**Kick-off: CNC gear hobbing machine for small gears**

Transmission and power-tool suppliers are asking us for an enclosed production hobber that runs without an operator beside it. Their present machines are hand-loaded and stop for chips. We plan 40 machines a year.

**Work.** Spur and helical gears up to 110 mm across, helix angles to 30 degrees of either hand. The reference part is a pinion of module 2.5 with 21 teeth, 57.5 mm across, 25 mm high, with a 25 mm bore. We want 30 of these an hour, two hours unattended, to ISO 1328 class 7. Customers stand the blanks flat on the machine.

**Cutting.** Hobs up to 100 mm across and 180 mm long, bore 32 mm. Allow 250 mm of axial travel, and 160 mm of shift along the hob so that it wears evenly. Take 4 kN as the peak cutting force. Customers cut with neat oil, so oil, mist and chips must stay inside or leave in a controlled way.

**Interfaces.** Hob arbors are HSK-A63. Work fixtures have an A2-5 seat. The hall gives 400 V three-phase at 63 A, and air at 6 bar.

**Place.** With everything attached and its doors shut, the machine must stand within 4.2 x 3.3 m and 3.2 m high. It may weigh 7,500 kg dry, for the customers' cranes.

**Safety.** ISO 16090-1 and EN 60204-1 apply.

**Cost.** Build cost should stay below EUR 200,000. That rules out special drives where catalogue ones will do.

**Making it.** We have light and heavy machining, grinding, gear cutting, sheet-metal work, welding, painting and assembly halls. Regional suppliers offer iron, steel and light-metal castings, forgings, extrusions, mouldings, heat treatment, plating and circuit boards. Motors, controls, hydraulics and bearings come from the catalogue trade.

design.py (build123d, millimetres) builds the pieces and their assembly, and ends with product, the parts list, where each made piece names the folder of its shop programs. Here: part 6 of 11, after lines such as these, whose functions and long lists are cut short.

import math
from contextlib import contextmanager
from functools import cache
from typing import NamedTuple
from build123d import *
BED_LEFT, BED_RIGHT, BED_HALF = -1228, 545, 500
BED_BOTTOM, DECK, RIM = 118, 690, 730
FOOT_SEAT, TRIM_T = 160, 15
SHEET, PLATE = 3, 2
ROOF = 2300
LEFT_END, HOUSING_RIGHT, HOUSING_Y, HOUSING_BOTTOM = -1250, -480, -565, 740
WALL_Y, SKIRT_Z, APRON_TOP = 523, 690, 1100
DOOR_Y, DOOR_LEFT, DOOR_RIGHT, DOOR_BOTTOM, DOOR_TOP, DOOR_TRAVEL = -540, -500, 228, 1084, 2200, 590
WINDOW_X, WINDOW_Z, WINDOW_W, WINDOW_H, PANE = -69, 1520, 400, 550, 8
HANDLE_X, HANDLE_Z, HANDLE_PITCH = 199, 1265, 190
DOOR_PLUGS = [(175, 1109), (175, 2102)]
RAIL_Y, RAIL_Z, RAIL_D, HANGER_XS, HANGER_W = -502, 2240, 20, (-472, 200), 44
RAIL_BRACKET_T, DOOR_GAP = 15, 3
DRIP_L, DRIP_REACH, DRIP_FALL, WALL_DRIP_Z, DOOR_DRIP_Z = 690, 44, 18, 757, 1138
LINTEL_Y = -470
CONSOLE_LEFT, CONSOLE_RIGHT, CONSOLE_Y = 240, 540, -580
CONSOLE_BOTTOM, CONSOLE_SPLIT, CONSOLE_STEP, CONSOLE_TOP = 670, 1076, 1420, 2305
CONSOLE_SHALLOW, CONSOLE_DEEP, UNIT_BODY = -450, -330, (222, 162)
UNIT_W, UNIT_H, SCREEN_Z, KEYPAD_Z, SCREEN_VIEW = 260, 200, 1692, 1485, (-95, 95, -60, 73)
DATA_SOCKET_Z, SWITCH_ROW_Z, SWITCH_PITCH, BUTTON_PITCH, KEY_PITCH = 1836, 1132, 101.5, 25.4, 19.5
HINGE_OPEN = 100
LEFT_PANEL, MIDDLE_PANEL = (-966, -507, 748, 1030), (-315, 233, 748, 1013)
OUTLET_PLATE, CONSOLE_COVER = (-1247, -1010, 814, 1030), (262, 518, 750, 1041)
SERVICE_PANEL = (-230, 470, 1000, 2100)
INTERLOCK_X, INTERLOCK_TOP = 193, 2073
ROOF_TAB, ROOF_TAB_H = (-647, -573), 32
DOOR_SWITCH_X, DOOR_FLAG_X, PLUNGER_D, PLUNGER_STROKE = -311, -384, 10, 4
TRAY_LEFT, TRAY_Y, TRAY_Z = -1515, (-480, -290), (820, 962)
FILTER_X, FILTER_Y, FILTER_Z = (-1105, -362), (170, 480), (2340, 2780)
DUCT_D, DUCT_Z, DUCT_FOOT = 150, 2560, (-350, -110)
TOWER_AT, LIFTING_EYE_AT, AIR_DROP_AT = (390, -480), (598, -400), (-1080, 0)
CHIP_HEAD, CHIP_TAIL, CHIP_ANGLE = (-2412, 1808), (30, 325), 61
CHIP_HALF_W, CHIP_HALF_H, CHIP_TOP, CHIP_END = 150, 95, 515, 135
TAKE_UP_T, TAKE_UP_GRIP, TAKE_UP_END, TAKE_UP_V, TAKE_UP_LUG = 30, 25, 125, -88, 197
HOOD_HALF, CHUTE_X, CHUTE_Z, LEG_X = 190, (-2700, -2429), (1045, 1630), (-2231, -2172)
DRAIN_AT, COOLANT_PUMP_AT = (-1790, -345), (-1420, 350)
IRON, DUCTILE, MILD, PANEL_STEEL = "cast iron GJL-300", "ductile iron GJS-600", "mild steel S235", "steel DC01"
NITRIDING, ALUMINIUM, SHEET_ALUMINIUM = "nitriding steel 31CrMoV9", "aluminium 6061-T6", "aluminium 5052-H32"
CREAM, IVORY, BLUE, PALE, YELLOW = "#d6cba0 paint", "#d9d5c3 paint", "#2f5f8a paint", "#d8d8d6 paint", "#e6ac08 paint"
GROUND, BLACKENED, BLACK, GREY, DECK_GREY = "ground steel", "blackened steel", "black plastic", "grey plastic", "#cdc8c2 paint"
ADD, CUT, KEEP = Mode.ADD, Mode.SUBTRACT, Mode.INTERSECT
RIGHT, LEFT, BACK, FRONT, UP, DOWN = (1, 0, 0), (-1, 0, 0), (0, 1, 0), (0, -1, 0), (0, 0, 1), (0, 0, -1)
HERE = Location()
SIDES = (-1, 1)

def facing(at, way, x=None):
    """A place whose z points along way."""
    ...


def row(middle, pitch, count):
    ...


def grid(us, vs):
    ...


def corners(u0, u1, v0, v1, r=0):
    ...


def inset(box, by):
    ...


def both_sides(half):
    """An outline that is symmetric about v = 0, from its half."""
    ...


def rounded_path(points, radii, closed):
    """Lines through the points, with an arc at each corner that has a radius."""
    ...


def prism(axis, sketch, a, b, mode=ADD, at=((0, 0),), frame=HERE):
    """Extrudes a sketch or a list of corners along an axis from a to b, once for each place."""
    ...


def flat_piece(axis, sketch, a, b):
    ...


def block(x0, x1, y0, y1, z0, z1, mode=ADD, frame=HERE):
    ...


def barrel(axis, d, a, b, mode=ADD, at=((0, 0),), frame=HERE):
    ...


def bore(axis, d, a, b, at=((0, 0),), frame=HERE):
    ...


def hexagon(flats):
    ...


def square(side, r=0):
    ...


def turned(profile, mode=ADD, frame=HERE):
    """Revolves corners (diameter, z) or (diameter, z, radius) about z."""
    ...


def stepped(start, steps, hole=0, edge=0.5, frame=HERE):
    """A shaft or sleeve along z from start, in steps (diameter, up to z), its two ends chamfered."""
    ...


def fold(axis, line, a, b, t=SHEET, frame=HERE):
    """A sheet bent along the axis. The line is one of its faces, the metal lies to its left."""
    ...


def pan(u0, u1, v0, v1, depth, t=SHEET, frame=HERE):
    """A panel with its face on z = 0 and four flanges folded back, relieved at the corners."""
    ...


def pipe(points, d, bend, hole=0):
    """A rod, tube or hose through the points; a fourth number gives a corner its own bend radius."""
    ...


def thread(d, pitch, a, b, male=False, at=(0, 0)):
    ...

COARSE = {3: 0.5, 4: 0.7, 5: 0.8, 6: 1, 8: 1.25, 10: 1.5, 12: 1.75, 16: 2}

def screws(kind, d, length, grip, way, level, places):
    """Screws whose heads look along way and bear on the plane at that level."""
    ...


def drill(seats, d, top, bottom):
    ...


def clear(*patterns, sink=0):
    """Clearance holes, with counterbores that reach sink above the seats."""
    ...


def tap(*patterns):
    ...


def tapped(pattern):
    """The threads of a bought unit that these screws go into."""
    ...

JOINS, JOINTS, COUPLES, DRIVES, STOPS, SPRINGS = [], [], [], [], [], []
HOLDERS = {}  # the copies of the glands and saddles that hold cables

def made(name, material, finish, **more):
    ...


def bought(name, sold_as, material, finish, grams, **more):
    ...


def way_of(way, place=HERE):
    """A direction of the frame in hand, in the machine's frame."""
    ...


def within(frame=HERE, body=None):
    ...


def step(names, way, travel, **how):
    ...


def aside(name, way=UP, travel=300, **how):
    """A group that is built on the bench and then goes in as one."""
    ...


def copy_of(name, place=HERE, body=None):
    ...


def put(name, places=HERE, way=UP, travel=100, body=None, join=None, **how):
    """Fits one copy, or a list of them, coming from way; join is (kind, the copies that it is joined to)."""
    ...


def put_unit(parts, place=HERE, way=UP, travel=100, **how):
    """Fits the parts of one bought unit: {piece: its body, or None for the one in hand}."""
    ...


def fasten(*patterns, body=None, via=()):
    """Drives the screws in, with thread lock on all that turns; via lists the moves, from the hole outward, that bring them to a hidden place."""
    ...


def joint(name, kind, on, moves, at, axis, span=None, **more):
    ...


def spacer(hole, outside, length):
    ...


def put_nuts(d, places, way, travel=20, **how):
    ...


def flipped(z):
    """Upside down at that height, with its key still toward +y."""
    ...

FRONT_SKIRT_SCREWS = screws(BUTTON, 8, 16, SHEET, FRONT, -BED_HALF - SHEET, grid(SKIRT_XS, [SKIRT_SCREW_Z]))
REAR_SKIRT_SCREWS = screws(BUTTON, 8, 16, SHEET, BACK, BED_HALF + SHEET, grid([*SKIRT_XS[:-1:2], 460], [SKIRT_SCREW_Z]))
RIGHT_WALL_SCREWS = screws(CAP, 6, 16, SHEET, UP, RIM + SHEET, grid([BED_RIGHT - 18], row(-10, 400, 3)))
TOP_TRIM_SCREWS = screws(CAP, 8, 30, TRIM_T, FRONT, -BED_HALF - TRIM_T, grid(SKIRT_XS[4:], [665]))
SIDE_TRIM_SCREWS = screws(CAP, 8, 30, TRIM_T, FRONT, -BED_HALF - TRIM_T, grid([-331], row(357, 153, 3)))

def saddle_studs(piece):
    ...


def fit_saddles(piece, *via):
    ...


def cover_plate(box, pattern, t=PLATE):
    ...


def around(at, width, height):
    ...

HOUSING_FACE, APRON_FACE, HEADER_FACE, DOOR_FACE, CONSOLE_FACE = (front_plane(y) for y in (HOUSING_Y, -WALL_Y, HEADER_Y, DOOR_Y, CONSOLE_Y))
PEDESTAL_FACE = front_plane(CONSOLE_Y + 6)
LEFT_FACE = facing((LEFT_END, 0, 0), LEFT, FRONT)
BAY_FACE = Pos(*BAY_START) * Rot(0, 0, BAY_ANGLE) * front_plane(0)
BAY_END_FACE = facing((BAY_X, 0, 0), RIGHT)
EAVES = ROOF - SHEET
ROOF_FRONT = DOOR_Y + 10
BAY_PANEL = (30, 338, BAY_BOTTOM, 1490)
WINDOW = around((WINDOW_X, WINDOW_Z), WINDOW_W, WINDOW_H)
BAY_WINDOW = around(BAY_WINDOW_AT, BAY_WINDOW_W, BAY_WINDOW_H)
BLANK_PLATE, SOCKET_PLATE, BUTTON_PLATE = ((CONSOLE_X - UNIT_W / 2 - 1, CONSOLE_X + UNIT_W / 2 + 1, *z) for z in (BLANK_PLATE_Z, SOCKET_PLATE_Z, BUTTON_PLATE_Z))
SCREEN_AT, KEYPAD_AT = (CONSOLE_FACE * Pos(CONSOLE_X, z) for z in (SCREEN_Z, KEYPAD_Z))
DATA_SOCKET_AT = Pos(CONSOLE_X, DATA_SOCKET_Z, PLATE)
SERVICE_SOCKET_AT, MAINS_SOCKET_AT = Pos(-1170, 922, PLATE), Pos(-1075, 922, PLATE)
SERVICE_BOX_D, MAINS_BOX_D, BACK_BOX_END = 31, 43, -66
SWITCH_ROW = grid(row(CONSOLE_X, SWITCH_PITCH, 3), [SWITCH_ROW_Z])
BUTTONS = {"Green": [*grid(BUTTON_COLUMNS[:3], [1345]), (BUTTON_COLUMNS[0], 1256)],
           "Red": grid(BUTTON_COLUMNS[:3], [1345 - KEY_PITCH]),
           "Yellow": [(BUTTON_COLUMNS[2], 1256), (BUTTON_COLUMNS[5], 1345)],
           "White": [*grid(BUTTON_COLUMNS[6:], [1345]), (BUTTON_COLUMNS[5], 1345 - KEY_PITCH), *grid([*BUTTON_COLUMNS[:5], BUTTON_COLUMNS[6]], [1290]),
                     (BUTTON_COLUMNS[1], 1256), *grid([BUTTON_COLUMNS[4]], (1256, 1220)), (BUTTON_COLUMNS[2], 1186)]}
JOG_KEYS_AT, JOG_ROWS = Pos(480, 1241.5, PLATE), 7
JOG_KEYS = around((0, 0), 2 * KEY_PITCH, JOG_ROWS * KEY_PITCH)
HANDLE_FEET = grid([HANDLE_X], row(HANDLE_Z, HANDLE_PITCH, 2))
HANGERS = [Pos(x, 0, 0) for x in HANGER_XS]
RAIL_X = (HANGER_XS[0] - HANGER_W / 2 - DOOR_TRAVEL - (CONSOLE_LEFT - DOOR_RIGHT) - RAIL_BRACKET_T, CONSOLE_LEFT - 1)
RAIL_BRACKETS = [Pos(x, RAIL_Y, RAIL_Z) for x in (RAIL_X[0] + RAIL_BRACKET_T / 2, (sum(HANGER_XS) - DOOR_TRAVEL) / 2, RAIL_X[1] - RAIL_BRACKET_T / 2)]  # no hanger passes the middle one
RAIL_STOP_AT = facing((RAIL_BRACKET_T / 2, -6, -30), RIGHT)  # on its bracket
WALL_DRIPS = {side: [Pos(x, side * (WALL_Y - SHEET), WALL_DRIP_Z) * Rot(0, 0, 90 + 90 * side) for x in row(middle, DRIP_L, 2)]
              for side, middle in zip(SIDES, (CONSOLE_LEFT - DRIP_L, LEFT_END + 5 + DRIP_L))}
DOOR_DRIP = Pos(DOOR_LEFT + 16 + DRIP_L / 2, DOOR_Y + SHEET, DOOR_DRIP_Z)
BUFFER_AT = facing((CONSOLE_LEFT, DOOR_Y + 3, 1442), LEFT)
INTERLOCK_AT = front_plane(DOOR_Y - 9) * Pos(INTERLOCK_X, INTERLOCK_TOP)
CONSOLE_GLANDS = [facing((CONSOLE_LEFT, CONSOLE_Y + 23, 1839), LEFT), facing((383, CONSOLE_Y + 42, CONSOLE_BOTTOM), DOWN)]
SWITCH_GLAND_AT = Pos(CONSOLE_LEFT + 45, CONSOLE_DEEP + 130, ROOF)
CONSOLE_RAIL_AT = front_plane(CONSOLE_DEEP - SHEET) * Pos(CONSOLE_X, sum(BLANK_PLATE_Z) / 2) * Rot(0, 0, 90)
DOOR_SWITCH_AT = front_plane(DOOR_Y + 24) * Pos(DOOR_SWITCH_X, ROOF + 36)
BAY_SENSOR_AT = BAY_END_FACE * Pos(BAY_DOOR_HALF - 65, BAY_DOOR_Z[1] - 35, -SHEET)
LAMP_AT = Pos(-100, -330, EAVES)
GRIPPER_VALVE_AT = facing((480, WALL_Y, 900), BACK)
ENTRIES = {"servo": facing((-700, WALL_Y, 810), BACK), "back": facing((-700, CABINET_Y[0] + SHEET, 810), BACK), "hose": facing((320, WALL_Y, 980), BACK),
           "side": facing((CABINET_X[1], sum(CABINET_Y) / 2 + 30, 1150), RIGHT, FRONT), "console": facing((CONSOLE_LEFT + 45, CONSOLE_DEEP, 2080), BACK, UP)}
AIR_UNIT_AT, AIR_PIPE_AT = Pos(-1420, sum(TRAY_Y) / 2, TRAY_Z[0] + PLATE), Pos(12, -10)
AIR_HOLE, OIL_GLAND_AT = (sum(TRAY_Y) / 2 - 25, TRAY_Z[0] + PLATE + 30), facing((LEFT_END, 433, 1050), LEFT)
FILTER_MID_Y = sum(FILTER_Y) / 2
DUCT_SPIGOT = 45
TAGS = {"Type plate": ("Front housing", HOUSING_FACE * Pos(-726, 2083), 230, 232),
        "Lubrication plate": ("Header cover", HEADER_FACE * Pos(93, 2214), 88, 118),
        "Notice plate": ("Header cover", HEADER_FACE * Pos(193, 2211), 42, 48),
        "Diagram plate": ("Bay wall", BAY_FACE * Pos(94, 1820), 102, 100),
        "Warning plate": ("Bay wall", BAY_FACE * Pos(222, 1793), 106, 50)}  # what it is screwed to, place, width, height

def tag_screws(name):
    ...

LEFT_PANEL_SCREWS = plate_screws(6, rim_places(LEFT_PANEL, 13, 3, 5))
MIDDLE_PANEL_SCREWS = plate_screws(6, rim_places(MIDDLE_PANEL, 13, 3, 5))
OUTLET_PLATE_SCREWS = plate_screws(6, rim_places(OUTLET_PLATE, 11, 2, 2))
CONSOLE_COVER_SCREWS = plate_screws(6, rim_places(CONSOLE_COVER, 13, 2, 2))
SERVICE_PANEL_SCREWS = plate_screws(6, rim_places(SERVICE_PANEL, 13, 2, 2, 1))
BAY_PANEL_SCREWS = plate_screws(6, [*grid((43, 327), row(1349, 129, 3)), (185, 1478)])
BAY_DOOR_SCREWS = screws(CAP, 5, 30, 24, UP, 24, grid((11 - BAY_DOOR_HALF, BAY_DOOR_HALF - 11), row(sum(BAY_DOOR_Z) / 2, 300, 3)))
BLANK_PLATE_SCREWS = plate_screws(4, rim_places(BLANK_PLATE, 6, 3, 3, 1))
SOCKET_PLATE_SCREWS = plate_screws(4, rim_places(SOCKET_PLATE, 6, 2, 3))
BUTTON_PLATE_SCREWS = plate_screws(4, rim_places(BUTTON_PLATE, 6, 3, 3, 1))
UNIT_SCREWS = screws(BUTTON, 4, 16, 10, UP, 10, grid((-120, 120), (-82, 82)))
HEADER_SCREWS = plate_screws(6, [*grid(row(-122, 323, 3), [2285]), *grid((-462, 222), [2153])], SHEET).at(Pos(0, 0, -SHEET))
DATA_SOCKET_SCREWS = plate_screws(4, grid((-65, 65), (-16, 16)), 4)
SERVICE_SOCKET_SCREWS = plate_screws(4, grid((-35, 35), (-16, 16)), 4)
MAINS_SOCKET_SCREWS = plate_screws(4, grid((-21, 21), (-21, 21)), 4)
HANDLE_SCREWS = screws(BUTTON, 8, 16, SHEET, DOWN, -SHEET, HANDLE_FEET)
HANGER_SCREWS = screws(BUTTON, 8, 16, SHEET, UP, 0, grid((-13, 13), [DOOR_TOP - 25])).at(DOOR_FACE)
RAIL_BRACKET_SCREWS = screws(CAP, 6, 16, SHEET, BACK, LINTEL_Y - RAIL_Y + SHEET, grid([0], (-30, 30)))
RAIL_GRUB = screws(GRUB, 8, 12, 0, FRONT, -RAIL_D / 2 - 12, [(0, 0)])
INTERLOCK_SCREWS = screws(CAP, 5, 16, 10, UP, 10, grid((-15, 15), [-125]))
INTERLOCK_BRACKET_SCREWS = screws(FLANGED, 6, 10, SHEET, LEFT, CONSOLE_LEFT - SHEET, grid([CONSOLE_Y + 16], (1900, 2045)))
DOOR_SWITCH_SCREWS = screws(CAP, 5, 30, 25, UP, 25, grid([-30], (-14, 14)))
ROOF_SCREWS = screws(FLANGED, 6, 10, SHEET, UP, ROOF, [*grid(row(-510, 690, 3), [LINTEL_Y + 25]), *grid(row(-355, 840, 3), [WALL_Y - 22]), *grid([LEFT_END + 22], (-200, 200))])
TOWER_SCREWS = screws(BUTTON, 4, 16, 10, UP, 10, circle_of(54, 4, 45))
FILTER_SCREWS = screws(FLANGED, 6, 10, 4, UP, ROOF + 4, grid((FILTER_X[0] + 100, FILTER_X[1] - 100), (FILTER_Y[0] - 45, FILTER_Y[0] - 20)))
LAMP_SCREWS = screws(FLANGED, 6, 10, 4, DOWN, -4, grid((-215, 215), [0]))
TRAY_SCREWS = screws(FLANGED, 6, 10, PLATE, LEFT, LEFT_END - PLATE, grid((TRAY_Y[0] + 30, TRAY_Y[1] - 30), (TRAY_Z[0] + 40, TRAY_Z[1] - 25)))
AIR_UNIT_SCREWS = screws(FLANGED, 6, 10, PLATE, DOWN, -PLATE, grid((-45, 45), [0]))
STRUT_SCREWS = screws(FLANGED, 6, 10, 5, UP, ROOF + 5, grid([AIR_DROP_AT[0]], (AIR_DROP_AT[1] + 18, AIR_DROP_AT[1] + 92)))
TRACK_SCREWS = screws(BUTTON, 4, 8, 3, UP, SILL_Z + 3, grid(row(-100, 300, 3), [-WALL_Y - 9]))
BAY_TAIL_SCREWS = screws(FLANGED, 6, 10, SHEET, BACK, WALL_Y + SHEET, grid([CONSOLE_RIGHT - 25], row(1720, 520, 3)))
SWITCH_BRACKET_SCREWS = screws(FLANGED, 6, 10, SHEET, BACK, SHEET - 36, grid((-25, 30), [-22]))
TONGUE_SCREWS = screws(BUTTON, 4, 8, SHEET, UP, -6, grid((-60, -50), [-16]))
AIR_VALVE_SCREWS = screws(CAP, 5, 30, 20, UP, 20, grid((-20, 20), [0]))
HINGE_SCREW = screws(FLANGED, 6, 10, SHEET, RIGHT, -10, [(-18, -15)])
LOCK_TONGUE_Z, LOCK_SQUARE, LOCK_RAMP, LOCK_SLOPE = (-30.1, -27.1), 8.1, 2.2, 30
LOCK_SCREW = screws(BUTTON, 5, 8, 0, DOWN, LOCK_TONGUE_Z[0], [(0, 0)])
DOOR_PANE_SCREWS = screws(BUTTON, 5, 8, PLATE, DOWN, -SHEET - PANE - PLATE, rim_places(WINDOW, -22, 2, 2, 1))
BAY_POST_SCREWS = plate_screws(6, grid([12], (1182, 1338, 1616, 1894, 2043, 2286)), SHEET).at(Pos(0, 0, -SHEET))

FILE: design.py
@made("Lock tongue", MILD, "zinc steel")
def make_lock_tongue():
    """A ramp along each edge draws the door onto its seal."""
    (back, face), half, tip = LOCK_TONGUE_Z, 9, 35
    run = LOCK_RAMP / math.tan(math.radians(LOCK_SLOPE))
    with BuildPart() as tongue:
        prism("z", corners(-half, tip, -half, half, 2), back, face)
        prism("z", square(LOCK_SQUARE), back, face, CUT)
        for side in SIDES:
            prism("x", [(side * half, face), (side * half, face - LOCK_RAMP), (side * (half - run), face)][::-side], -half, tip, CUT)
    return tongue.part


@made("Roof", PANEL_STEEL, CREAM)
def make_roof():
    with BuildPart() as roof:
        prism("z", [(LEFT_END + 4, ROOF_FRONT), (CONSOLE_LEFT - 1, ROOF_FRONT), (CONSOLE_LEFT - 1, CONSOLE_DEEP + 1), (CONSOLE_RIGHT, CONSOLE_DEEP + 1),
                    (CONSOLE_RIGHT, WALL_Y - 1), (LEFT_END + 4, WALL_Y - 1)], EAVES, ROOF)
        left, right = ROOF_TAB
        block(left - SHEET, right + SHEET, ROOF_FRONT, ROOF_FRONT + 10, EAVES, ROOF, CUT)
        fold("x", [(ROOF_FRONT, ROOF + ROOF_TAB_H), (ROOF_FRONT, EAVES), (ROOF_FRONT + 10, EAVES)], left, right)
        prism("y", [(right - 28, ROOF + ROOF_TAB_H), (right, ROOF + 13), (right, ROOF + ROOF_TAB_H)], ROOF_FRONT, ROOF_FRONT + SHEET, CUT)
        bore("z", DUCT_D - 20, EAVES, ROOF, [DUCT_FOOT])
        bore("z", 44, EAVES, ROOF, [AIR_DROP_AT], AIR_PIPE_AT)
        bore("z", 16, -SHEET, 0, frame=SWITCH_GLAND_AT)
        clear(ROOF_SCREWS)
        tap(FILTER_SCREWS, LAMP_SCREWS.at(LAMP_AT), STRUT_SCREWS, SWITCH_BRACKET_SCREWS.at(DOOR_SWITCH_AT), saddle_studs("Roof"))
    return roof.part


@made("Door", PANEL_STEEL, IVORY)
def make_door():
    with BuildPart() as door:
        fold("y", [(DOOR_RIGHT, -16), (DOOR_RIGHT, 0), (DOOR_LEFT, 0), (DOOR_LEFT, -16)], DOOR_BOTTOM, DOOR_TOP)
        block(DOOR_FLAG_X - 18, DOOR_FLAG_X, DOOR_TOP, ROOF + 46, -SHEET, 0)  # flag for the limit switch
        prism("z", [(DOOR_FLAG_X, ROOF + 40), (DOOR_FLAG_X, ROOF + 46), (DOOR_FLAG_X - 18, ROOF + 46)], -SHEET, 0, CUT)
        prism("z", corners(*WINDOW, 2), -SHEET, 0, CUT)
        bore("z", 18, -SHEET, 0, DOOR_PLUGS)
        clear(HANDLE_SCREWS, HANGER_SCREWS.at(*HANGERS).at(DOOR_FACE.inverse()))
        tap(TONGUE_SCREWS.at(DOOR_FACE.inverse() * INTERLOCK_AT))
    return door.part


def pane(box):
    return flat_piece("z", corners(*inset(box, -13), 8), -SHEET - PANE, -SHEET)


@made("Door pane", "PC", "clear")
def make_door_pane():
    return pane(WINDOW)


@made("Door pane seat", MILD, IVORY)
def make_door_pane_seat():
    with BuildPart() as seat:
        prism("z", corners(*inset(WINDOW, -30), 8), -SHEET - PANE, -SHEET)
        prism("z", corners(*inset(WINDOW, -14.5), 4), -SHEET - PANE, -SHEET, CUT)  # room for the pane to expand
        tap(DOOR_PANE_SCREWS)
    return seat.part


@made("Door pane frame", PANEL_STEEL, IVORY)
def make_door_pane_frame():
    with BuildPart() as frame:
        prism("z", corners(*inset(WINDOW, -30), 8), -SHEET - PANE - PLATE, -SHEET - PANE)
        prism("z", corners(*WINDOW, 4), -SHEET - PANE - PLATE, 0, CUT)
        clear(DOOR_PANE_SCREWS)
    return frame.part


@made("Bay pane", "PC", "clear")
def make_bay_pane():
    return pane(BAY_WINDOW)


@bought("Door handle", f"offset bow handle {HANDLE_PITCH}, bar 16, tapped M8", "steel", "chrome", 420, threads=tapped(HANDLE_SCREWS))
def make_door_handle():
    (x, low), (_, high) = HANDLE_FEET
    with BuildPart() as handle:
        pipe([(x, low, 0), (x, low, 22), (x - 23, low, 62), (x - 23, high, 62), (x, high, 22), (x, high, 0)], 16, 20)
        tap(HANDLE_SCREWS)
    return handle.part


@bought("Hole plug", "hole plug 18, head 22", "PA6", "#6b6248 plastic", 2)
def make_hole_plug():
    with BuildPart() as plug:
        stepped(-7, [(18, 0), (22, 1.5)])
        turned([(0, -SHEET), (19, -SHEET), (18, -6), (0, -6)])  # snap catch
    return plug.part


@made("Door hanger", "PA6 cast", "#e4dfc8 plastic")
def make_door_hanger():
    with BuildPart() as hanger:
        prism("x", [(DOOR_Y + SHEET, DOOR_TOP - 45), (DOOR_Y + 27, DOOR_TOP - 45), (RAIL_Y + 20, RAIL_Z - 20, 10), (RAIL_Y + 20, RAIL_Z + 22, 10), (DOOR_Y + SHEET, RAIL_Z + 22)],
              -HANGER_W / 2, HANGER_W / 2)
        bore("x", RAIL_D + 0.2, -HANGER_W, HANGER_W, [(RAIL_Y, RAIL_Z)])
        tap(HANGER_SCREWS)
    return hanger.part


@made("Door rail", "hardened shaft steel", "chrome")
def make_door_rail():
    return spacer(0, RAIL_D, RAIL_X[1] - RAIL_X[0])


@made("Rail bracket", MILD, "zinc steel")
def make_rail_bracket():
    half = RAIL_BRACKET_T / 2
    with BuildPart() as bracket:
        prism("x", both_sides([(-20, 40, 6), (LINTEL_Y - RAIL_Y, 40)]), -half, half)
        bore("x", RAIL_D, -half, half)
        drill([RAIL_STOP_AT], 6, 0, -RAIL_BRACKET_T)
        tap(RAIL_BRACKET_SCREWS, RAIL_GRUB)
    return bracket.part


@made("Drip strip", PANEL_STEEL, CREAM)
def make_drip_strip():
    """Seam-welded along its top, it leads the oil from the door over the apron, and from the walls over their joint with the bed."""
    with BuildPart() as strip:
        fold("x", [(DRIP_REACH, -DRIP_FALL), (0, 0), (0, -18)], -DRIP_L / 2, DRIP_L / 2, PLATE)
    return strip.part


@bought("Door buffer", "rubber buffer 26 x 12, stud M6", "rubber NR", "black rubber", 15, threads=[thread(6, 1, -10, 0, True)])
def make_door_buffer():
    with BuildPart() as buffer:
        stepped(-10, [(6, 0), (26, CONSOLE_LEFT - DOOR_RIGHT)])
    return buffer.part


LIMIT_SWITCH = "oil-tight position switch with top plunger, NC and NO, 24 V"


@bought("Limit switch body", LIMIT_SWITCH, "zinc", "#a9a48e paint", 280)
def make_limit_switch_body():
    with BuildPart() as body:
        prism("z", corners(-38, 38, -20, 20, 3), 0, 38)
        prism("z", corners(-23, 32, -18, 18, 6), 38, 42)
        stepped(38, [(24, 50), (19, 64)], frame=facing((0, 0, 20), RIGHT))  # gland
        bore("x", PLUNGER_D + 0.1, -38, -14, [(0, 20)])
        clear(DOOR_SWITCH_SCREWS, sink=20)
    return body.part

@bought("Limit switch head", LIMIT_SWITCH, "zinc", "#d9701a paint", 65)
def make_limit_switch_head():
    """The shut door presses it in."""
    with BuildPart() as head:
        stepped(15, [(PLUNGER_D, 38), (30, 52), (22, 64), (PLUNGER_D, DOOR_SWITCH_X - DOOR_FLAG_X)], frame=facing((0, 0, 20), LEFT))
    return head.part


@made("Limit switch bracket", PANEL_STEEL, IVORY)
def make_limit_switch_bracket():
    with BuildPart() as bracket:
        fold("x", [(20, 0), (-36, 0), (-36, -35)], -40, 45)
        tap(DOOR_SWITCH_SCREWS)
        for seat in SWITCH_BRACKET_SCREWS.seats:  # slots set the switching point
            prism("z", corners(-7, 7, -3.3, 3.3, 3.3), -SHEET, 0, CUT, frame=seat)
    return bracket.part


INTERLOCK = "safety door switch 40 x 142, locking 1300 N, 24 V"


@bought("Interlock switch", INTERLOCK, "PA6-GF30", "#352f30 plastic", 480)
def make_interlock_switch():
    with BuildPart() as switch:
        prism("z", corners(-21, 21, -142, -68, 3), 0, 38)
        prism("z", corners(-18, 18, -70, 0, 4), 0, 42)
        block(-10, 10, -128, -98, 38, 39)
        barrel("y", 20, -164, -142, at=[(3, 20)])
        barrel("x", 14, -30, -18, at=[(-38, 24)])
        block(-18, 5, -24.1, -7.9, 18.9, 22.1, CUT)
        clear(INTERLOCK_SCREWS, sink=35)
    return switch.part


@bought("Interlock tongue", "tongue on angle foot for safety door switch", "stainless steel", "steel", 40)
def make_interlock_tongue():
    with BuildPart() as tongue:
        fold("y", [(-66, -9), (-38, -9), (-38, 19), (-2, 19)], -24, -8)
        clear(TONGUE_SCREWS)
    return tongue.part


@bought("Bay door interlock", "fail-safe inductive sensor M18 x 1 with lock nut, range 5, two outputs, 24 V", "brass", "nickel", 110, threads=[thread(18, 1, 22, 0, True)])
def make_bay_door_interlock():
    """It senses the shut door 3 away."""
    with BuildPart() as sensor:
        stepped(-48, [(10, -38), (18, 22)])
        prism("z", hexagon(24), -4, 0)
    return sensor.part


@made("Interlock bracket", PANEL_STEEL, "#352f30 paint")
def make_interlock_bracket():
    with BuildPart() as bracket:
        fold("z", [(CONSOLE_LEFT, CONSOLE_Y + 6), (CONSOLE_LEFT, DOOR_Y - 6), (INTERLOCK_X - 21, DOOR_Y - 6)], 1889, 2055)
        block(0, INTERLOCK_X + 25, CONSOLE_Y, 0, 1889, INTERLOCK_TOP - 142, CUT)
        clear(INTERLOCK_BRACKET_SCREWS)
        tap(INTERLOCK_SCREWS.at(INTERLOCK_AT))
    return bracket.part


GLANDS = {16: (22, 8.1, 26), 40: (50, 24.6, 46)}  # across flats, bore, height
bought("Cable gland M16", "snap-in cable gland for a 16 hole", "PA6", GREY, 9)
bought("Cable gland M40", "snap-in cable gland for a 40 hole", "PA6", GREY, 62)


def make_cable_gland(d):
    flats, hole, height = GLANDS[d]
    with BuildPart() as gland:
        stepped(-8, [(d, 0), (flats - 3, height)], edge=1.5)
        turned([(0, -SHEET), (d + 1, -SHEET), (d, -6.5), (0, -6.5)])  # snap catch
        prism("z", hexagon(flats), 0, 5)
        prism("z", hexagon(flats), height / 2 - 3, height - 6)
        bore("z", hole, -8, height)
    return gland.part


def plain_plate(box, pattern):
    with BuildPart() as plate:
        cover_plate(box, pattern)
    return plate.part


@made("Left access panel", PANEL_STEEL, IVORY)
def make_left_access_panel():
    return plain_plate(LEFT_PANEL, LEFT_PANEL_SCREWS)


@made("Middle access panel", PANEL_STEEL, IVORY)
def make_middle_access_panel():
    return plain_plate(MIDDLE_PANEL, MIDDLE_PANEL_SCREWS)


@made("Pedestal cover", PANEL_STEEL, BLUE)
def make_pedestal_cover():
    return plain_plate(CONSOLE_COVER, CONSOLE_COVER_SCREWS)


@made("Service panel", PANEL_STEEL, IVORY)
def make_service_panel():
    return plain_plate(SERVICE_PANEL, SERVICE_PANEL_SCREWS)


@made("Console blank plate", SHEET_ALUMINIUM, IVORY)
def make_console_blank_plate():
    return plain_plate(BLANK_PLATE, BLANK_PLATE_SCREWS)


@made("Bay access panel", PANEL_STEEL, IVORY)
def make_bay_access_panel():
    return plain_plate(BAY_PANEL, BAY_PANEL_SCREWS)


@made("Outlet plate", PANEL_STEEL, BLUE)
def make_outlet_plate():
    with BuildPart() as plate:
        cover_plate(OUTLET_PLATE, OUTLET_PLATE_SCREWS)
        block(-25, 25, -17, 17, -PLATE, 0, CUT, SERVICE_SOCKET_AT)
        bore("z", 44, -PLATE, 0, frame=MAINS_SOCKET_AT)
        tap(SERVICE_SOCKET_SCREWS.at(SERVICE_SOCKET_AT), MAINS_SOCKET_SCREWS.at(MAINS_SOCKET_AT))
    return plate.part


@made("Console socket plate", SHEET_ALUMINIUM, IVORY)
def make_console_socket_plate():
    with BuildPart() as plate:
        cover_plate(SOCKET_PLATE, SOCKET_PLATE_SCREWS)
        block(-55, 55, -17, 17, -PLATE, 0, CUT, DATA_SOCKET_AT)
        tap(DATA_SOCKET_SCREWS.at(DATA_SOCKET_AT))
    return plate.part


@made("Button plate", SHEET_ALUMINIUM, "#b9b3a2 paint")
def make_button_plate():
    with BuildPart() as plate:
        cover_plate(BUTTON_PLATE, BUTTON_PLATE_SCREWS)
        bore("z", 16.2, 0, PLATE, [p for places in BUTTONS.values() for p in places])
        bore("z", 22.3, 0, PLATE, SWITCH_ROW)  # 22 hole
        block(*inset(JOG_KEYS, 1.9), -PLATE, 0, CUT, JOG_KEYS_AT)
    return plate.part


def covered_socket(half, pattern):
    """A heavy-duty bulkhead housing with its hinged cover and locking lever."""
    with BuildPart() as socket:
        prism("z", corners(-half - 11, half + 11, -22, 22, 4), 0, 4)
        prism("z", corners(-half, half, -20, 20, 4), 4, 26)
        prism("z", corners(-half - 1, half + 1, -21.5, 21.5, 5), 26, 38)
        chamfer(socket.edges().group_by(Axis.Z)[-1], 2)
        prism("x", corners(18, 38, 14, 34, 5), -14, 14)
        prism("z", corners(-1, 1, 24, 40), 10, 40, CUT, [(-7, 0), (7, 0)])
        block(-9, 9, -27, -18, 24, 32)
        barrel("y", 6, -27, 27, at=grid((-0.62 * half, 0.62 * half), [14]))
        block(5 - half, half - 5, -16, 16, -18, 0)
        clear(pattern)
    return socket.part


@bought("Data socket", "heavy-duty socket size 24 with hinged cover", "aluminium", "#9b9b9b paint", 330)
def make_data_socket():
    return covered_socket(59, DATA_SOCKET_SCREWS)


def back_box(d):
    """The sealed box over a socket's terminals, with its cable gland. It reaches through the apron."""
    stepped(BACK_BOX_END, [(19, BACK_BOX_END + 14), (d, 0)], edge=1.5)
    prism("z", hexagon(22), BACK_BOX_END + 5, BACK_BOX_END + 14)


@bought("Service socket", "heavy-duty socket size 6 with hinged cover, sealed back box and gland, IP66", "aluminium", "#9b9b9b paint", 200)
def make_service_socket():
    housing = covered_socket(29, SERVICE_SOCKET_SCREWS)
    with BuildPart() as socket:
        add(housing)
        back_box(SERVICE_BOX_D)
    return socket.part


@bought("Mains socket", "panel socket 230 V 16 A with flap, sealed back box and gland, IP66", "PA6", "#d8d8d0 plastic", 90)
def make_mains_socket():
    with BuildPart() as socket:
        prism("z", square(52, 4), 0, 4)
        stepped(0, [(46, 14), (49, 20)], edge=1.5)
        back_box(MAINS_BOX_D)
        prism("x", corners(18, 32, 3, 19, 4), -14, 14)
        clear(MAINS_SOCKET_SCREWS)
    return socket.part


def control_bezel(depth):
    prism("x", [(-UNIT_H / 2, 0), (UNIT_H / 2, 0), (UNIT_H / 2, 4), (88, 10, 5), (-88, 10, 5), (-UNIT_H / 2, 4)], -UNIT_W / 2, UNIT_W / 2)
    prism("z", corners(*around((0, 0), *UNIT_BODY), 8), -depth, 0)
    clear(UNIT_SCREWS)


SCREEN, KEYPAD = "CNC screen unit 9 inch, 260 x 200, 24 V", "CNC keypad unit 260 x 200"


@bought("Screen unit", SCREEN, "ABS", "#343432 plastic", 4200)
def make_screen_unit():
    with BuildPart() as unit:
        control_bezel(235)
        prism("z", corners(-107, 107, -87, 86, 3), 10, 14)
        prism("z", corners(*SCREEN_VIEW, 5), 4, 14, CUT)
        block(*inset(SCREEN_VIEW, -5), 4, 7, CUT)
        prism("z", square(9), 14, 16, at=grid(row(0, 29.4, 7), [-75]))
    return unit.part


@bought("Screen glass", SCREEN, "glass", "#16201a plastic", 300)
def make_screen_glass():
    with BuildPart() as glass:
        block(*inset(SCREEN_VIEW, -3), 4, 7)
    return glass.part


KEY_ROWS = row(23, KEY_PITCH, 5)
KEYPAD_KEYS = [*grid([*row(-46, 19, 5), *row(38, 19, 3)], KEY_ROWS), *grid([82], [*KEY_ROWS[:2], *KEY_ROWS[3:]]), *grid([*row(-65, 19, 3), 82], (-41, -60)), (-8, -41)]


@bought("Keypad unit", KEYPAD, "ABS", "#343432 plastic", 1190)
def make_keypad_unit():
    with BuildPart() as unit:
        control_bezel(45)
        prism("z", corners(-102, 102, -82, 82, 3), 5, 10, CUT)
        prism("z", square(15), 5, 9, at=KEYPAD_KEYS)
    return unit.part


PUSH_BUTTON = "lit push button 16 mm, square, snap-in, 24 V"
for colour, finish in (("Green", "#2f6b4a"), ("Red", "#c8241e"), ("Yellow", "#f0c514"), ("White", "#e2decf")):
    bought(f"{colour} push button", f"{PUSH_BUTTON}, {colour.lower()}", "PC", f"{finish} plastic", 10)


@cache
def make_push_button():
    with BuildPart() as button:
        prism("z", square(19), 0, 6)
        turned([(0, -30), (15, -30), (16, -7), (17, -PLATE - 0.5), (17, -PLATE), (16, -PLATE), (16, 0), (0, 0)])
        prism("z", square(14), 6, 9)
        chamfer(button.edges().group_by(Axis.Z)[-1], 0.8)
    return button.part


@bought("Jog keys", f"snap-in key block 2 x {JOG_ROWS}, pitch {KEY_PITCH}, with lead", "PC", "#e2decf plastic", 120)
def make_jog_keys():
    _, half, low, high = body = inset(JOG_KEYS, 2)
    with BuildPart() as keys:
        block(*JOG_KEYS, 0, 6)
        block(*body, -25, 0)
        prism("y", [(-half - 0.5, -PLATE), (half + 0.5, -PLATE), (half, -8), (-half, -8)], low + 15, high - 15)  # snap catches
        prism("z", square(14), 6, 9, at=grid(row(0, KEY_PITCH, 2), row(0, KEY_PITCH, JOG_ROWS)))
        chamfer(keys.edges().group_by(Axis.Z)[-1], 0.8)
    return keys.part


def panel_switch_body(collar_h):
    stepped(-47, [(21, -13), (22, 0), (29.5, collar_h)])  # 22 device


SWITCH_THREAD = [thread(22, 1.5, -13, -0.5, True)]
STOP_BUTTON = "emergency stop, mushroom 40 for hole 22, latching, two NC contacts, 24 V"


@bought("Emergency stop body", STOP_BUTTON, "PA6", "#d8281e plastic", 28, threads=SWITCH_THREAD)
def make_emergency_stop_body():
    with BuildPart() as body:
        panel_switch_body(11)
        turned([(0, 11), (22, 11), (22, 18), (40, 20), (40, 31, 4), (0, 33)])
    return body.part


@bought("Key switch", "key selector switch 22 mm, two positions", "zinc", "chrome", 60, threads=SWITCH_THREAD)
def make_key_switch():
    with BuildPart() as switch:
        panel_switch_body(9)
        barrel("z", 19, 9, 18)
        prism("x", [(-4, 17), (4, 17), (4, 23), (11, 25, 2), (11, 44, 8), (-11, 44, 8), (-11, 25, 2), (-4, 23)], -1, 1, frame=Rot(0, 0, -35))
    return switch.part


@bought("Selector switch", "selector switch 22 mm, two positions", "PA6", BLACK, 30, threads=SWITCH_THREAD)
def make_selector_switch():
    with BuildPart() as switch:
        panel_switch_body(12)
        prism("z", corners(-3.5, 3.5, -18, 14, 3), 11, 27, frame=Rot(0, 0, 35))
    return switch.part


@bought("Switch nut", "fixing ring M22 x 1.5", "PA6", GREY, 4, threads=[thread(22, 1.5, 0, 6)])
def make_switch_nut():
    return spacer(22, 29, 6)


def tag(name):
    box = around((0, 0), *TAGS[name][2:])
    with BuildPart() as plate:
        prism("z", corners(*box, box[1] / 12), 0, 1)
        clear(tag_screws(name))
    return plate.part


@made("Type plate", SHEET_ALUMINIUM, "#c5301f paint")
def make_type_plate():
    return tag("Type plate")


@made("Lubrication plate", SHEET_ALUMINIUM, "aluminium")
def make_lubrication_plate():
    return tag("Lubrication plate")


@made("Notice plate", SHEET_ALUMINIUM, "aluminium")
def make_notice_plate():
    return tag("Notice plate")


@made("Diagram plate", SHEET_ALUMINIUM, "aluminium")
def make_diagram_plate():
    return tag("Diagram plate")


@made("Warning plate", SHEET_ALUMINIUM, "#c99a1c paint")
def make_warning_plate():
    return tag("Warning plate")


@made("Bed top trim", MILD, BLUE)
def make_bed_top_trim():
    """It turns down at its left end without a seam."""
    left, right, foot, top, width = -351, CONSOLE_LEFT - 1, BED_BOTTOM + 2, 686, 40
    with BuildPart() as trim:
        prism("y", [(left, foot), (left + width, foot), (left + width, top - width, 4), (right, top - width), (right, top), (left, top, 4)], -BED_HALF - TRIM_T, -BED_HALF)
        clear(TOP_TRIM_SCREWS, SIDE_TRIM_SCREWS)
    return trim.part


@made("Air tray", PANEL_STEEL, YELLOW)
def make_air_tray():
    with BuildPart() as tray:
        pan(TRAY_LEFT, LEFT_END, -TRAY_Y[1], -TRAY_Y[0], TRAY_Z[1] - TRAY_Z[0], PLATE, facing((0, 0, TRAY_Z[0]), DOWN))
        bore("x", 24, TRAY_LEFT, TRAY_LEFT + PLATE, [(DRAIN_AT[1], TRAY_Z[0] + 18)])
        bore("x", 36, LEFT_END - PLATE, LEFT_END, [AIR_HOLE])
        clear(TRAY_SCREWS, AIR_UNIT_SCREWS.at(AIR_UNIT_AT))
    return tray.part


@bought("Air service unit", "air shut-off valve, filter, regulator and pressure switch on a manifold, G1/2, 6 bar", "brass", "#6b5a30 paint", 2400, threads=tapped(AIR_UNIT_SCREWS))
def make_air_service_unit():
    with BuildPart() as unit:
        block(-80, 80, -22, 22, 0, 60)
        for x, top in ((-58, 170), (-8, 180), (45, 172)):
            stepped(60, [(36, 125), (22, top - 22), (28, top)], edge=2, frame=Pos(x, 0, 0))
        barrel("x", 14, -8, 45, at=[(0, 162)])
        tap(AIR_UNIT_SCREWS)
    return unit.part


@bought("Machine lamp", "oil-tight LED work light 370 long, 24 V 12 W", "aluminium and glass", "white plastic", 1100)
def make_machine_lamp():
    with BuildPart() as lamp:
        block(-228, 228, -15, 15, -4, 0)
        barrel("x", 70, -185, 185, at=[(0, -38)])
        clear(LAMP_SCREWS)
    return lamp.part


TOWER, TOWER_BASE, TOWER_LAMP = "light tower 65 mm, 3 segments, LED 24 V", 140, 58
for colour, finish in (("Green", "#1f9a38"), ("Amber", "#ea7a14"), ("Red", "#c8241e")):
    bought(f"{colour} tower lamp", TOWER, "PC", f"{finish} plastic", 70)


@bought("Light tower foot", TOWER, "PC", BLACK, 166)
def make_light_tower_foot():
    with BuildPart() as foot:
        stepped(0, [(70, 10), (25, TOWER_BASE - 50), (65, TOWER_BASE)], edge=1)
        clear(TOWER_SCREWS)
    return foot.part


def make_tower_lamp():
    with BuildPart() as lamp:
        stepped(0, [(62, 4), (65, TOWER_LAMP)], edge=1)
        bore("z", 56, 0, TOWER_LAMP - 3)
    return lamp.part


@bought("Eye bolt M12", "eye bolt DIN580 M12", "steel", BLUE, 180, threads=[thread(12, COARSE[12], -1.7 * 12, 0, True)])
def make_eye_bolt(d):
    with BuildPart() as bolt:
        stepped(-1.7 * d, [(d, 0), (2.5 * d, 0.7 * d)])
        with Locations(facing((0, 0, 2.4 * d), FRONT)):
            Torus(1.75 * d, 0.5 * d)
    return bolt.part


FILTER_EYES = [(FILTER_X[0] + 150, FILTER_Y[0] + 30), (FILTER_X[1] - 20, FILTER_Y[0] + 30), (FILTER_X[0] + 150, FILTER_Y[1] - 30), (FILTER_X[1] - 20, FILTER_Y[1] - 30)]


@bought("Mist filter", "electrostatic oil mist filter 600 m3/h with fan and lifting eyes, 400 V 250 W", "steel", "#3c6c9e paint", 62000)
def make_mist_filter():
    eye = make_eye_bolt(8)
    with BuildPart() as unit:
        prism("z", corners(*FILTER_X, *FILTER_Y, 4), *FILTER_Z)
        for x in (FILTER_X[0] + 100, FILTER_X[1] - 100):
            block(x - 25, x + 25, FILTER_Y[0] - 60, FILTER_Y[1], ROOF, ROOF + 4)
            block(x - 25, x + 25, FILTER_Y[0] + 10, FILTER_Y[1] - 10, ROOF + 4, FILTER_Z[0])
        block(-858, -622, FILTER_Y[0] - 1, FILTER_Y[0], 2555, 2648)  # maker's plate
        block(FILTER_X[0] + 280, FILTER_X[1] - 30, FILTER_Y[1], FILTER_Y[1] + 12, FILTER_Z[0] + 25, FILTER_Z[1] - 25)  # cell door
        barrel("x", DUCT_D - 14, FILTER_X[1], FILTER_X[1] + DUCT_SPIGOT, at=[(FILTER_MID_Y, DUCT_Z)])
        bore("x", DUCT_D - 18, FILTER_X[0] + 3, FILTER_X[1] + DUCT_SPIGOT, [(FILTER_MID_Y, DUCT_Z)])
        prism("x", corners(-110, 110, -4, 4), FILTER_X[0], FILTER_X[0] + 10, CUT, grid([FILTER_MID_Y], row(DUCT_Z, 22, 13)))  # outlet
        edges, top = (FILTER_Y[0] + 12, FILTER_Y[1] - 12), FILTER_Z[1]
        rivets = [*grid(edges, row(sum(FILTER_Z) / 2, 138, 4)), (FILTER_MID_Y, top - 13)]  # of the end panels
        barrel("x", 9, FILTER_X[0] - 3, FILTER_X[1] + 3, at=rivets)
        barrel("z", 9, top, top + 5, at=grid((FILTER_X[0] + 12, FILTER_X[0] + 110), edges))  # screw heads of the fan's cover
        add([Pos(*at, top) * eye for at in FILTER_EYES])
        clear(FILTER_SCREWS)
    return unit.part


@made("Duct collar", PANEL_STEEL, CREAM)
def make_duct_collar():
    with BuildPart() as collar:
        barrel("z", DUCT_D - 14, 0, 30)
        bore("z", DUCT_D - 18, 0, 30)
    return collar.part


@bought("Mist duct", f"spiral suction hose {DUCT_D} with push-on cuffs", "TPU", "#7d6f5c plastic", 1500)
def make_mist_duct():
    start, end = Vector(FILTER_X[1] + DUCT_SPIGOT + 2, FILTER_MID_Y, DUCT_Z), Vector(*DUCT_FOOT, ROOF + 32)
    path = rounded_path([start, Vector(-95, FILTER_MID_Y, DUCT_Z), Vector(-30, DUCT_FOOT[1], ROOF + 120), Vector(*DUCT_FOOT, ROOF + 120), end], [0, 200, 170, 87, 0], False)
    count = 2 * round(path.length / 22)
    rings = [(start - Vector(DUCT_SPIGOT, 0, 0), Vector(RIGHT), 0), *((path @ (k / count), path % (k / count), k % 2) for k in range(count + 1)), (end - Vector(0, 0, 30), Vector(DOWN), 0)]
    planes, side = [], Vector(UP)
    for at, way, crest in rings:
        side = (side - way * side.dot(way)).normalized()
        planes.append((Plane(at, side, way), crest))
    with BuildPart() as duct:
        add(Solid.make_loft([Wire.make_circle(DUCT_D / 2 - 5 + 5 * crest, plane) for plane, crest in planes], True))
        add(Solid.make_loft([Wire.make_circle(DUCT_D / 2 - 7, plane) for plane, _ in planes], True), mode=CUT)
    return duct.part


@made("Supply strut", "galvanised steel DX51D", "zinc steel")
def make_supply_strut():
    with BuildPart() as strut:
        fold("z", [(-20, 75), (-20, 35), (20, 35), (20, 75)], 5, 530, 2.5)
    return strut.part


@made("Strut foot", MILD, "zinc steel")
def make_strut_foot():
    with BuildPart() as foot:
        prism("z", corners(-35, 45, -35, 105, 5), 0, 5)
        bore("z", 21.3, 0, 5, frame=AIR_PIPE_AT)
        clear(STRUT_SCREWS.at(Pos(*AIR_DROP_AT, ROOF).inverse()))
    return foot.part


@made("Air supply pipe", MILD, "zinc steel")
def make_air_supply_pipe():
    return spacer(16.1, 21.3, 530)


def weld(name, places=HERE, way=UP, *to, travel=100):
    return put(name, places, way, travel, join=("weld", *to))


def fit_plate(name, face, pattern, travel=100, via=(), **how):
    with within(face):
        label = put(name, travel=travel, **how)
        fasten(pattern, via=via)
    return label


def fit_door_switch():
    with within(DOOR_SWITCH_AT):
        put("Limit switch bracket", way=BACK)
        fasten(SWITCH_BRACKET_SCREWS)
        put_unit({"Limit switch body": None, "Limit switch head": "door switch"}, travel=50)
        fasten(DOOR_SWITCH_SCREWS)
        joint("door switch", "slide", "frame", "door switch", (-26, 0, 20), LEFT, (0, PLUNGER_STROKE))


def fit_hinged_door(name, body, face, hinges, lock_at):
    """A door on two hinges, kept shut by a quarter-turn lock whose tongue points along its +x."""
    lock_body = f"{body} lock"
    with within(body=body), aside(body, path=[way_of((-12, 0, 0), lock_at), way_of((0, 0, 120), lock_at)]):
        door = put(name, face)
        for hinge in hinges:
            pin, eye = put_unit({"Hinge pin half": "frame", "Hinge eye half": body}, hinge, way_of(FRONT, hinge), 40)
            JOINS.append([eye, door, "weld"])
        with within(lock_at, lock_body):
            lock = put_unit({"Cam lock housing": body, "Cam lock spindle": None}, travel=40)
            JOINS.append([lock[0], door, "snap"])
            put("Lock tongue", way=DOWN, travel=20)
            fasten(LOCK_SCREW)
    fasten(HINGE_SCREW.at(*hinges))
    joint(body, "hinge", "frame", body, tuple(hinges[0].position), way_of(DOWN, hinges[0]), (0, HINGE_OPEN), after={lock_body: 90}, holds_by="hand")
    STOPS.append({"joint": body, "at": HINGE_OPEN, "between": [eye, pin]})
    joint(lock_body, "hinge", body, lock_body, tuple(lock_at.position), way_of(UP, lock_at), (0, 90), holds_by=lock)


def fit_entry(name, wall, *via):
    HOLDERS[name, "entry"] = put("Cable entry plate", ENTRIES[name], join=("snap", wall), path=[way_of((0, 0, 20), ENTRIES[name]), *via])


def fit_shell():
    with aside("right wall", RIGHT):
        put("Right wall")
        fit_saddles("Right wall")
    fasten(RIGHT_WALL_SCREWS, via=[(0, -1000, 0)])
    with aside("enclosure", UP, 1700):
        apron = put("Apron")
        left = weld("Left wall", HERE, LEFT, apron)
        fit_saddles("Left wall")
        fit_gland("cutting oil", OIL_GLAND_AT, left, 40)
        rear = weld("Rear wall", HERE, BACK, left)
        for side, wall in zip(SIDES, (apron, rear)):
            for place in WALL_DRIPS[side]:
                weld("Drip strip", place, (0, -side, 0), wall)
        fit_cable_ways(rear)
        weld("Door sill", HERE, FRONT, apron)
        pedestal = weld("Console pedestal", HERE, FRONT, apron)
        weld("Pedestal ledge", PEDESTAL_FACE, FRONT, pedestal)
        console = weld("Console", HERE, UP, pedestal)
        back = weld("Console back", HERE, BACK, console, pedestal, apron, travel=250)
        weld("Console top", HERE, UP, console, back)
        weld("Lintel", HERE, UP, left, console, travel=200)
        weld("Door jamb", HERE, FRONT, console)
        weld("Bay post", BAY_FACE, RIGHT, console)
        housing = weld("Front housing", HERE, FRONT, left, apron)
        weld("Header frame", HEADER_FACE, FRONT, housing, console)
    fasten(FRONT_SKIRT_SCREWS, REAR_SKIRT_SCREWS)  # on oil-proof sealant, which also closes the seam round the shift gear case
    fit_entry("servo", rear)
    fit_entry("hose", rear)
    fit_entry("console", back, (0, 0, 450))
    fit_plate("Air valve", GRIPPER_VALVE_AT, AIR_VALVE_SCREWS)


def fit_door():
    shut_stop = put("Door buffer", BUFFER_AT, LEFT, 20)
    with aside("door on its rail", UP, 1300):
        put("Door rail", facing((RAIL_X[0], RAIL_Y, RAIL_Z), RIGHT))
        put("Rail bracket", RAIL_BRACKETS[1], LEFT, 750)
        hangers = [put("Door hanger", place, way, 750, "door") for place, way in zip(HANGERS, (LEFT, RIGHT))]
        for bracket, way in zip(RAIL_BRACKETS[::2], (LEFT, RIGHT)):
            put("Rail bracket", bracket, way, 40)
        fasten(RAIL_GRUB.at(*RAIL_BRACKETS))
        open_stop = put("Door buffer", RAIL_BRACKETS[0] * RAIL_STOP_AT, RIGHT, 20)
        with within(body="door"):
            with aside("door", FRONT):
                door = put("Door", DOOR_FACE)
                weld("Drip strip", DOOR_DRIP, BACK, door)
                with within(DOOR_FACE):
                    weld("Door pane seat", HERE, DOWN, door)
                    put("Door pane", way=DOWN, join=("glue", door))  # bedded in sealant
                    put("Door pane frame", way=DOWN)
                    fasten(DOOR_PANE_SCREWS)
                put("Hole plug", [DOOR_FACE * Pos(*p) for p in DOOR_PLUGS], FRONT, 20, join=("snap", door))
            fasten(HANGER_SCREWS.at(*HANGERS))
    for bracket in RAIL_BRACKETS:
        fasten(RAIL_BRACKET_SCREWS.at(bracket), via=[(-50, 50, 0), (0, 0, 150)])
    with within(body="door"):
        fit_plate("Door handle", DOOR_FACE, HANDLE_SCREWS, via=[(0, 0, -130), (0, 1200, 0)])
    joint("door", "slide", "frame", "door", (HANGER_XS[0], RAIL_Y, RAIL_Z), LEFT, (0, DOOR_TRAVEL), holds_by="hand")
    STOPS.extend([{"joint": "door", "at": 0, "between": [door, shut_stop]}, {"joint": "door", "at": DOOR_TRAVEL, "between": [hangers[0], open_stop]}])


def fit_gland(name, place, wall, d=16):
    with within(place):
        HOLDERS[name] = put(f"Cable gland M{d}", travel=15, join=("snap", wall))


def fit_console():
    for name, place, wall in zip(("console", "pedestal"), CONSOLE_GLANDS, ("Console-1", "Console pedestal-1")):
        fit_gland(name, place, wall)
    fit_rail(CONSOLE_RAIL_AT, [("Signal terminals", 0)], 320)
    put("Interlock bracket", way=FRONT)
    fasten(INTERLOCK_BRACKET_SCREWS)
    with within(body="door"):
        fit_plate("Interlock tongue", INTERLOCK_AT, TONGUE_SCREWS)
    put("Interlock switch", INTERLOCK_AT, path=[(17, 0, 0), (0, -80, 0)])
    fasten(INTERLOCK_SCREWS.at(INTERLOCK_AT))
    for place, parts in ((SCREEN_AT, ("Screen unit", "Screen glass")), (KEYPAD_AT, ("Keypad unit",))):
        put_unit(dict.fromkeys(parts), place, FRONT, 260)
        fasten(UNIT_SCREWS.at(place))
    fit_plate("Console socket plate", CONSOLE_FACE, SOCKET_PLATE_SCREWS)
    fit_plate("Data socket", CONSOLE_FACE * DATA_SOCKET_AT, DATA_SOCKET_SCREWS)
    with within(CONSOLE_FACE):
        with aside("button plate", UP, 80):
            plate = put("Button plate")
            for colour, places in BUTTONS.items():
                put(f"{colour} push button", [Pos(*at, PLATE) for at in places], UP, 40, join=("snap", plate))
            put("Jog keys", JOG_KEYS_AT, UP, 40, join=("snap", plate))
            for name, at in zip(("Emergency stop body", "Key switch", "Selector switch"), SWITCH_ROW):
                put(name, Pos(*at, PLATE), UP, 60)
            put("Switch nut", [Pos(*at, -6) for at in SWITCH_ROW], DOWN, 60)
        fasten(BUTTON_PLATE_SCREWS)
    fit_plate("Pedestal cover", PEDESTAL_FACE, CONSOLE_COVER_SCREWS)
    with within(Pos(*TOWER_AT, CONSOLE_TOP)):
        lamps = [copy_of(f"{colour} tower lamp", Pos(0, 0, TOWER_BASE + k * TOWER_LAMP)) for k, colour in enumerate(("Green", "Amber", "Red"))]
        step([copy_of("Light tower foot"), *lamps], UP, 50)
        fasten(TOWER_SCREWS)

def fit_bay():
    with aside("bay", RIGHT, 100):
        wall = put("Bay wall")
        weld("Bay roof", HERE, UP, wall)
        weld("Bay skirt", HERE, DOWN, wall)
        fit_plate("Bay door", BAY_END_FACE, BAY_DOOR_SCREWS)
        put("Bay door interlock", BAY_SENSOR_AT, LEFT, 40)
        fit_saddles("Bay wall")
        put("Bay pane", BAY_FACE, way_of(DOWN, BAY_FACE), join=("glue", wall))
        put("Eye bolt M12", Pos(*LIFTING_EYE_AT, ROOF) * Rot(0, 0, -50), travel=30)
        put_nuts(12, [Pos(*LIFTING_EYE_AT) * flipped(EAVES)], DOWN, 30)
    fasten(BAY_POST_SCREWS.at(BAY_FACE), BAY_TAIL_SCREWS)


def fit_roof():
    with aside("roof", UP, 150):
        roof = put("Roof")
        collar = weld("Duct collar", Pos(*DUCT_FOOT, ROOF), UP, roof)
        put("Machine lamp", LAMP_AT, DOWN)
        fasten(LAMP_SCREWS.at(LAMP_AT))
        fit_saddles("Roof")
        fit_gland("roof", SWITCH_GLAND_AT, roof)
    fasten(ROOF_SCREWS)
    fit_door_switch()
    with within(Pos(*AIR_DROP_AT, ROOF)), aside("supply strut"):
        foot = put("Strut foot")
        weld("Supply strut", HERE, UP, foot)
        weld("Air supply pipe", AIR_PIPE_AT, UP, foot)
    fasten(STRUT_SCREWS)
    duct = put("Mist duct", join=("press", collar))
    put("Mist filter", way=LEFT, travel=60, join=("press", duct))
    fasten(FILTER_SCREWS)


def fit_enclosure():
    fit_shell()
    fit_energy_chains()
    put("Door track", way=FRONT)
    fasten(TRACK_SCREWS)
    fit_door()
    fit_plate("Header cover", HEADER_FACE, HEADER_SCREWS)
    fit_plate("Left access panel", HOUSING_FACE, LEFT_PANEL_SCREWS)
    fit_plate("Middle access panel", APRON_FACE, MIDDLE_PANEL_SCREWS)
    fit_plate("Outlet plate", HOUSING_FACE, OUTLET_PLATE_SCREWS)
    fit_plate("Service socket", HOUSING_FACE * SERVICE_SOCKET_AT, SERVICE_SOCKET_SCREWS)
    fit_plate("Mains socket", HOUSING_FACE * MAINS_SOCKET_AT, MAINS_SOCKET_SCREWS)
    fit_plate("Service panel", LEFT_FACE, SERVICE_PANEL_SCREWS)
    put("Bed top trim", way=FRONT)
    fasten(TOP_TRIM_SCREWS, SIDE_TRIM_SCREWS)
    with aside("air tray", LEFT):
        weld("Drain nipple", DRAIN_NIPPLE_AT, LEFT, put("Air tray"))
    fasten(TRAY_SCREWS, via=[(-40, 0, 0), (0, 0, 150)])
    fit_plate("Air service unit", AIR_UNIT_AT, AIR_UNIT_SCREWS)
    fit_console()
    fit_bay()
    fit_plate("Console blank plate", CONSOLE_FACE, BLANK_PLATE_SCREWS)
    fit_roof()
    for name, (_, place, _, _) in TAGS.items():
        fit_plate(name, place, tag_screws(name))


# ======== Chip conveyor and oil tank ========

SLOPE = Pos(CHIP_HEAD[0], 0, CHIP_HEAD[1]) * Rot(0, CHIP_ANGLE, 0)  # from the head shaft: x down the slope, z off the cover
SLOPE_L = (CHIP_HEAD[1] - CHIP_TAIL[1]) / math.sin(math.radians(CHIP_ANGLE))
CHIP_INNER = CHIP_HALF_W - SHEET
TAIL_BEARING_Z = CHIP_INNER - 16
CHIP_HEAD_AXIS = SLOPE * facing((0, 0, 0), BACK)
CHIP_TAIL_AXIS = facing((CHIP_TAIL[0], 0, CHIP_TAIL[1]), BACK)
CHIP_MOTOR_AT = Pos(0, 0, CHIP_HALF_W + TAKE_UP_T)
TAKE_UPS = [SLOPE * Pos(0, side * (CHIP_HALF_W + TAKE_UP_T / 2), 0) for side in SIDES]
TAKE_UP_ROD = screws("ROD", 12, 160, 140, RIGHT, TAKE_UP_END + 140, [(0, TAKE_UP_V)])
HOOD_PLUG_AT = facing((19, -HOOD_HALF, -14), FRONT)
DRAIN_NIPPLE_AT = facing((TRAY_LEFT + PLATE, DRAIN_AT[1], TRAY_Z[0] + 18), LEFT)
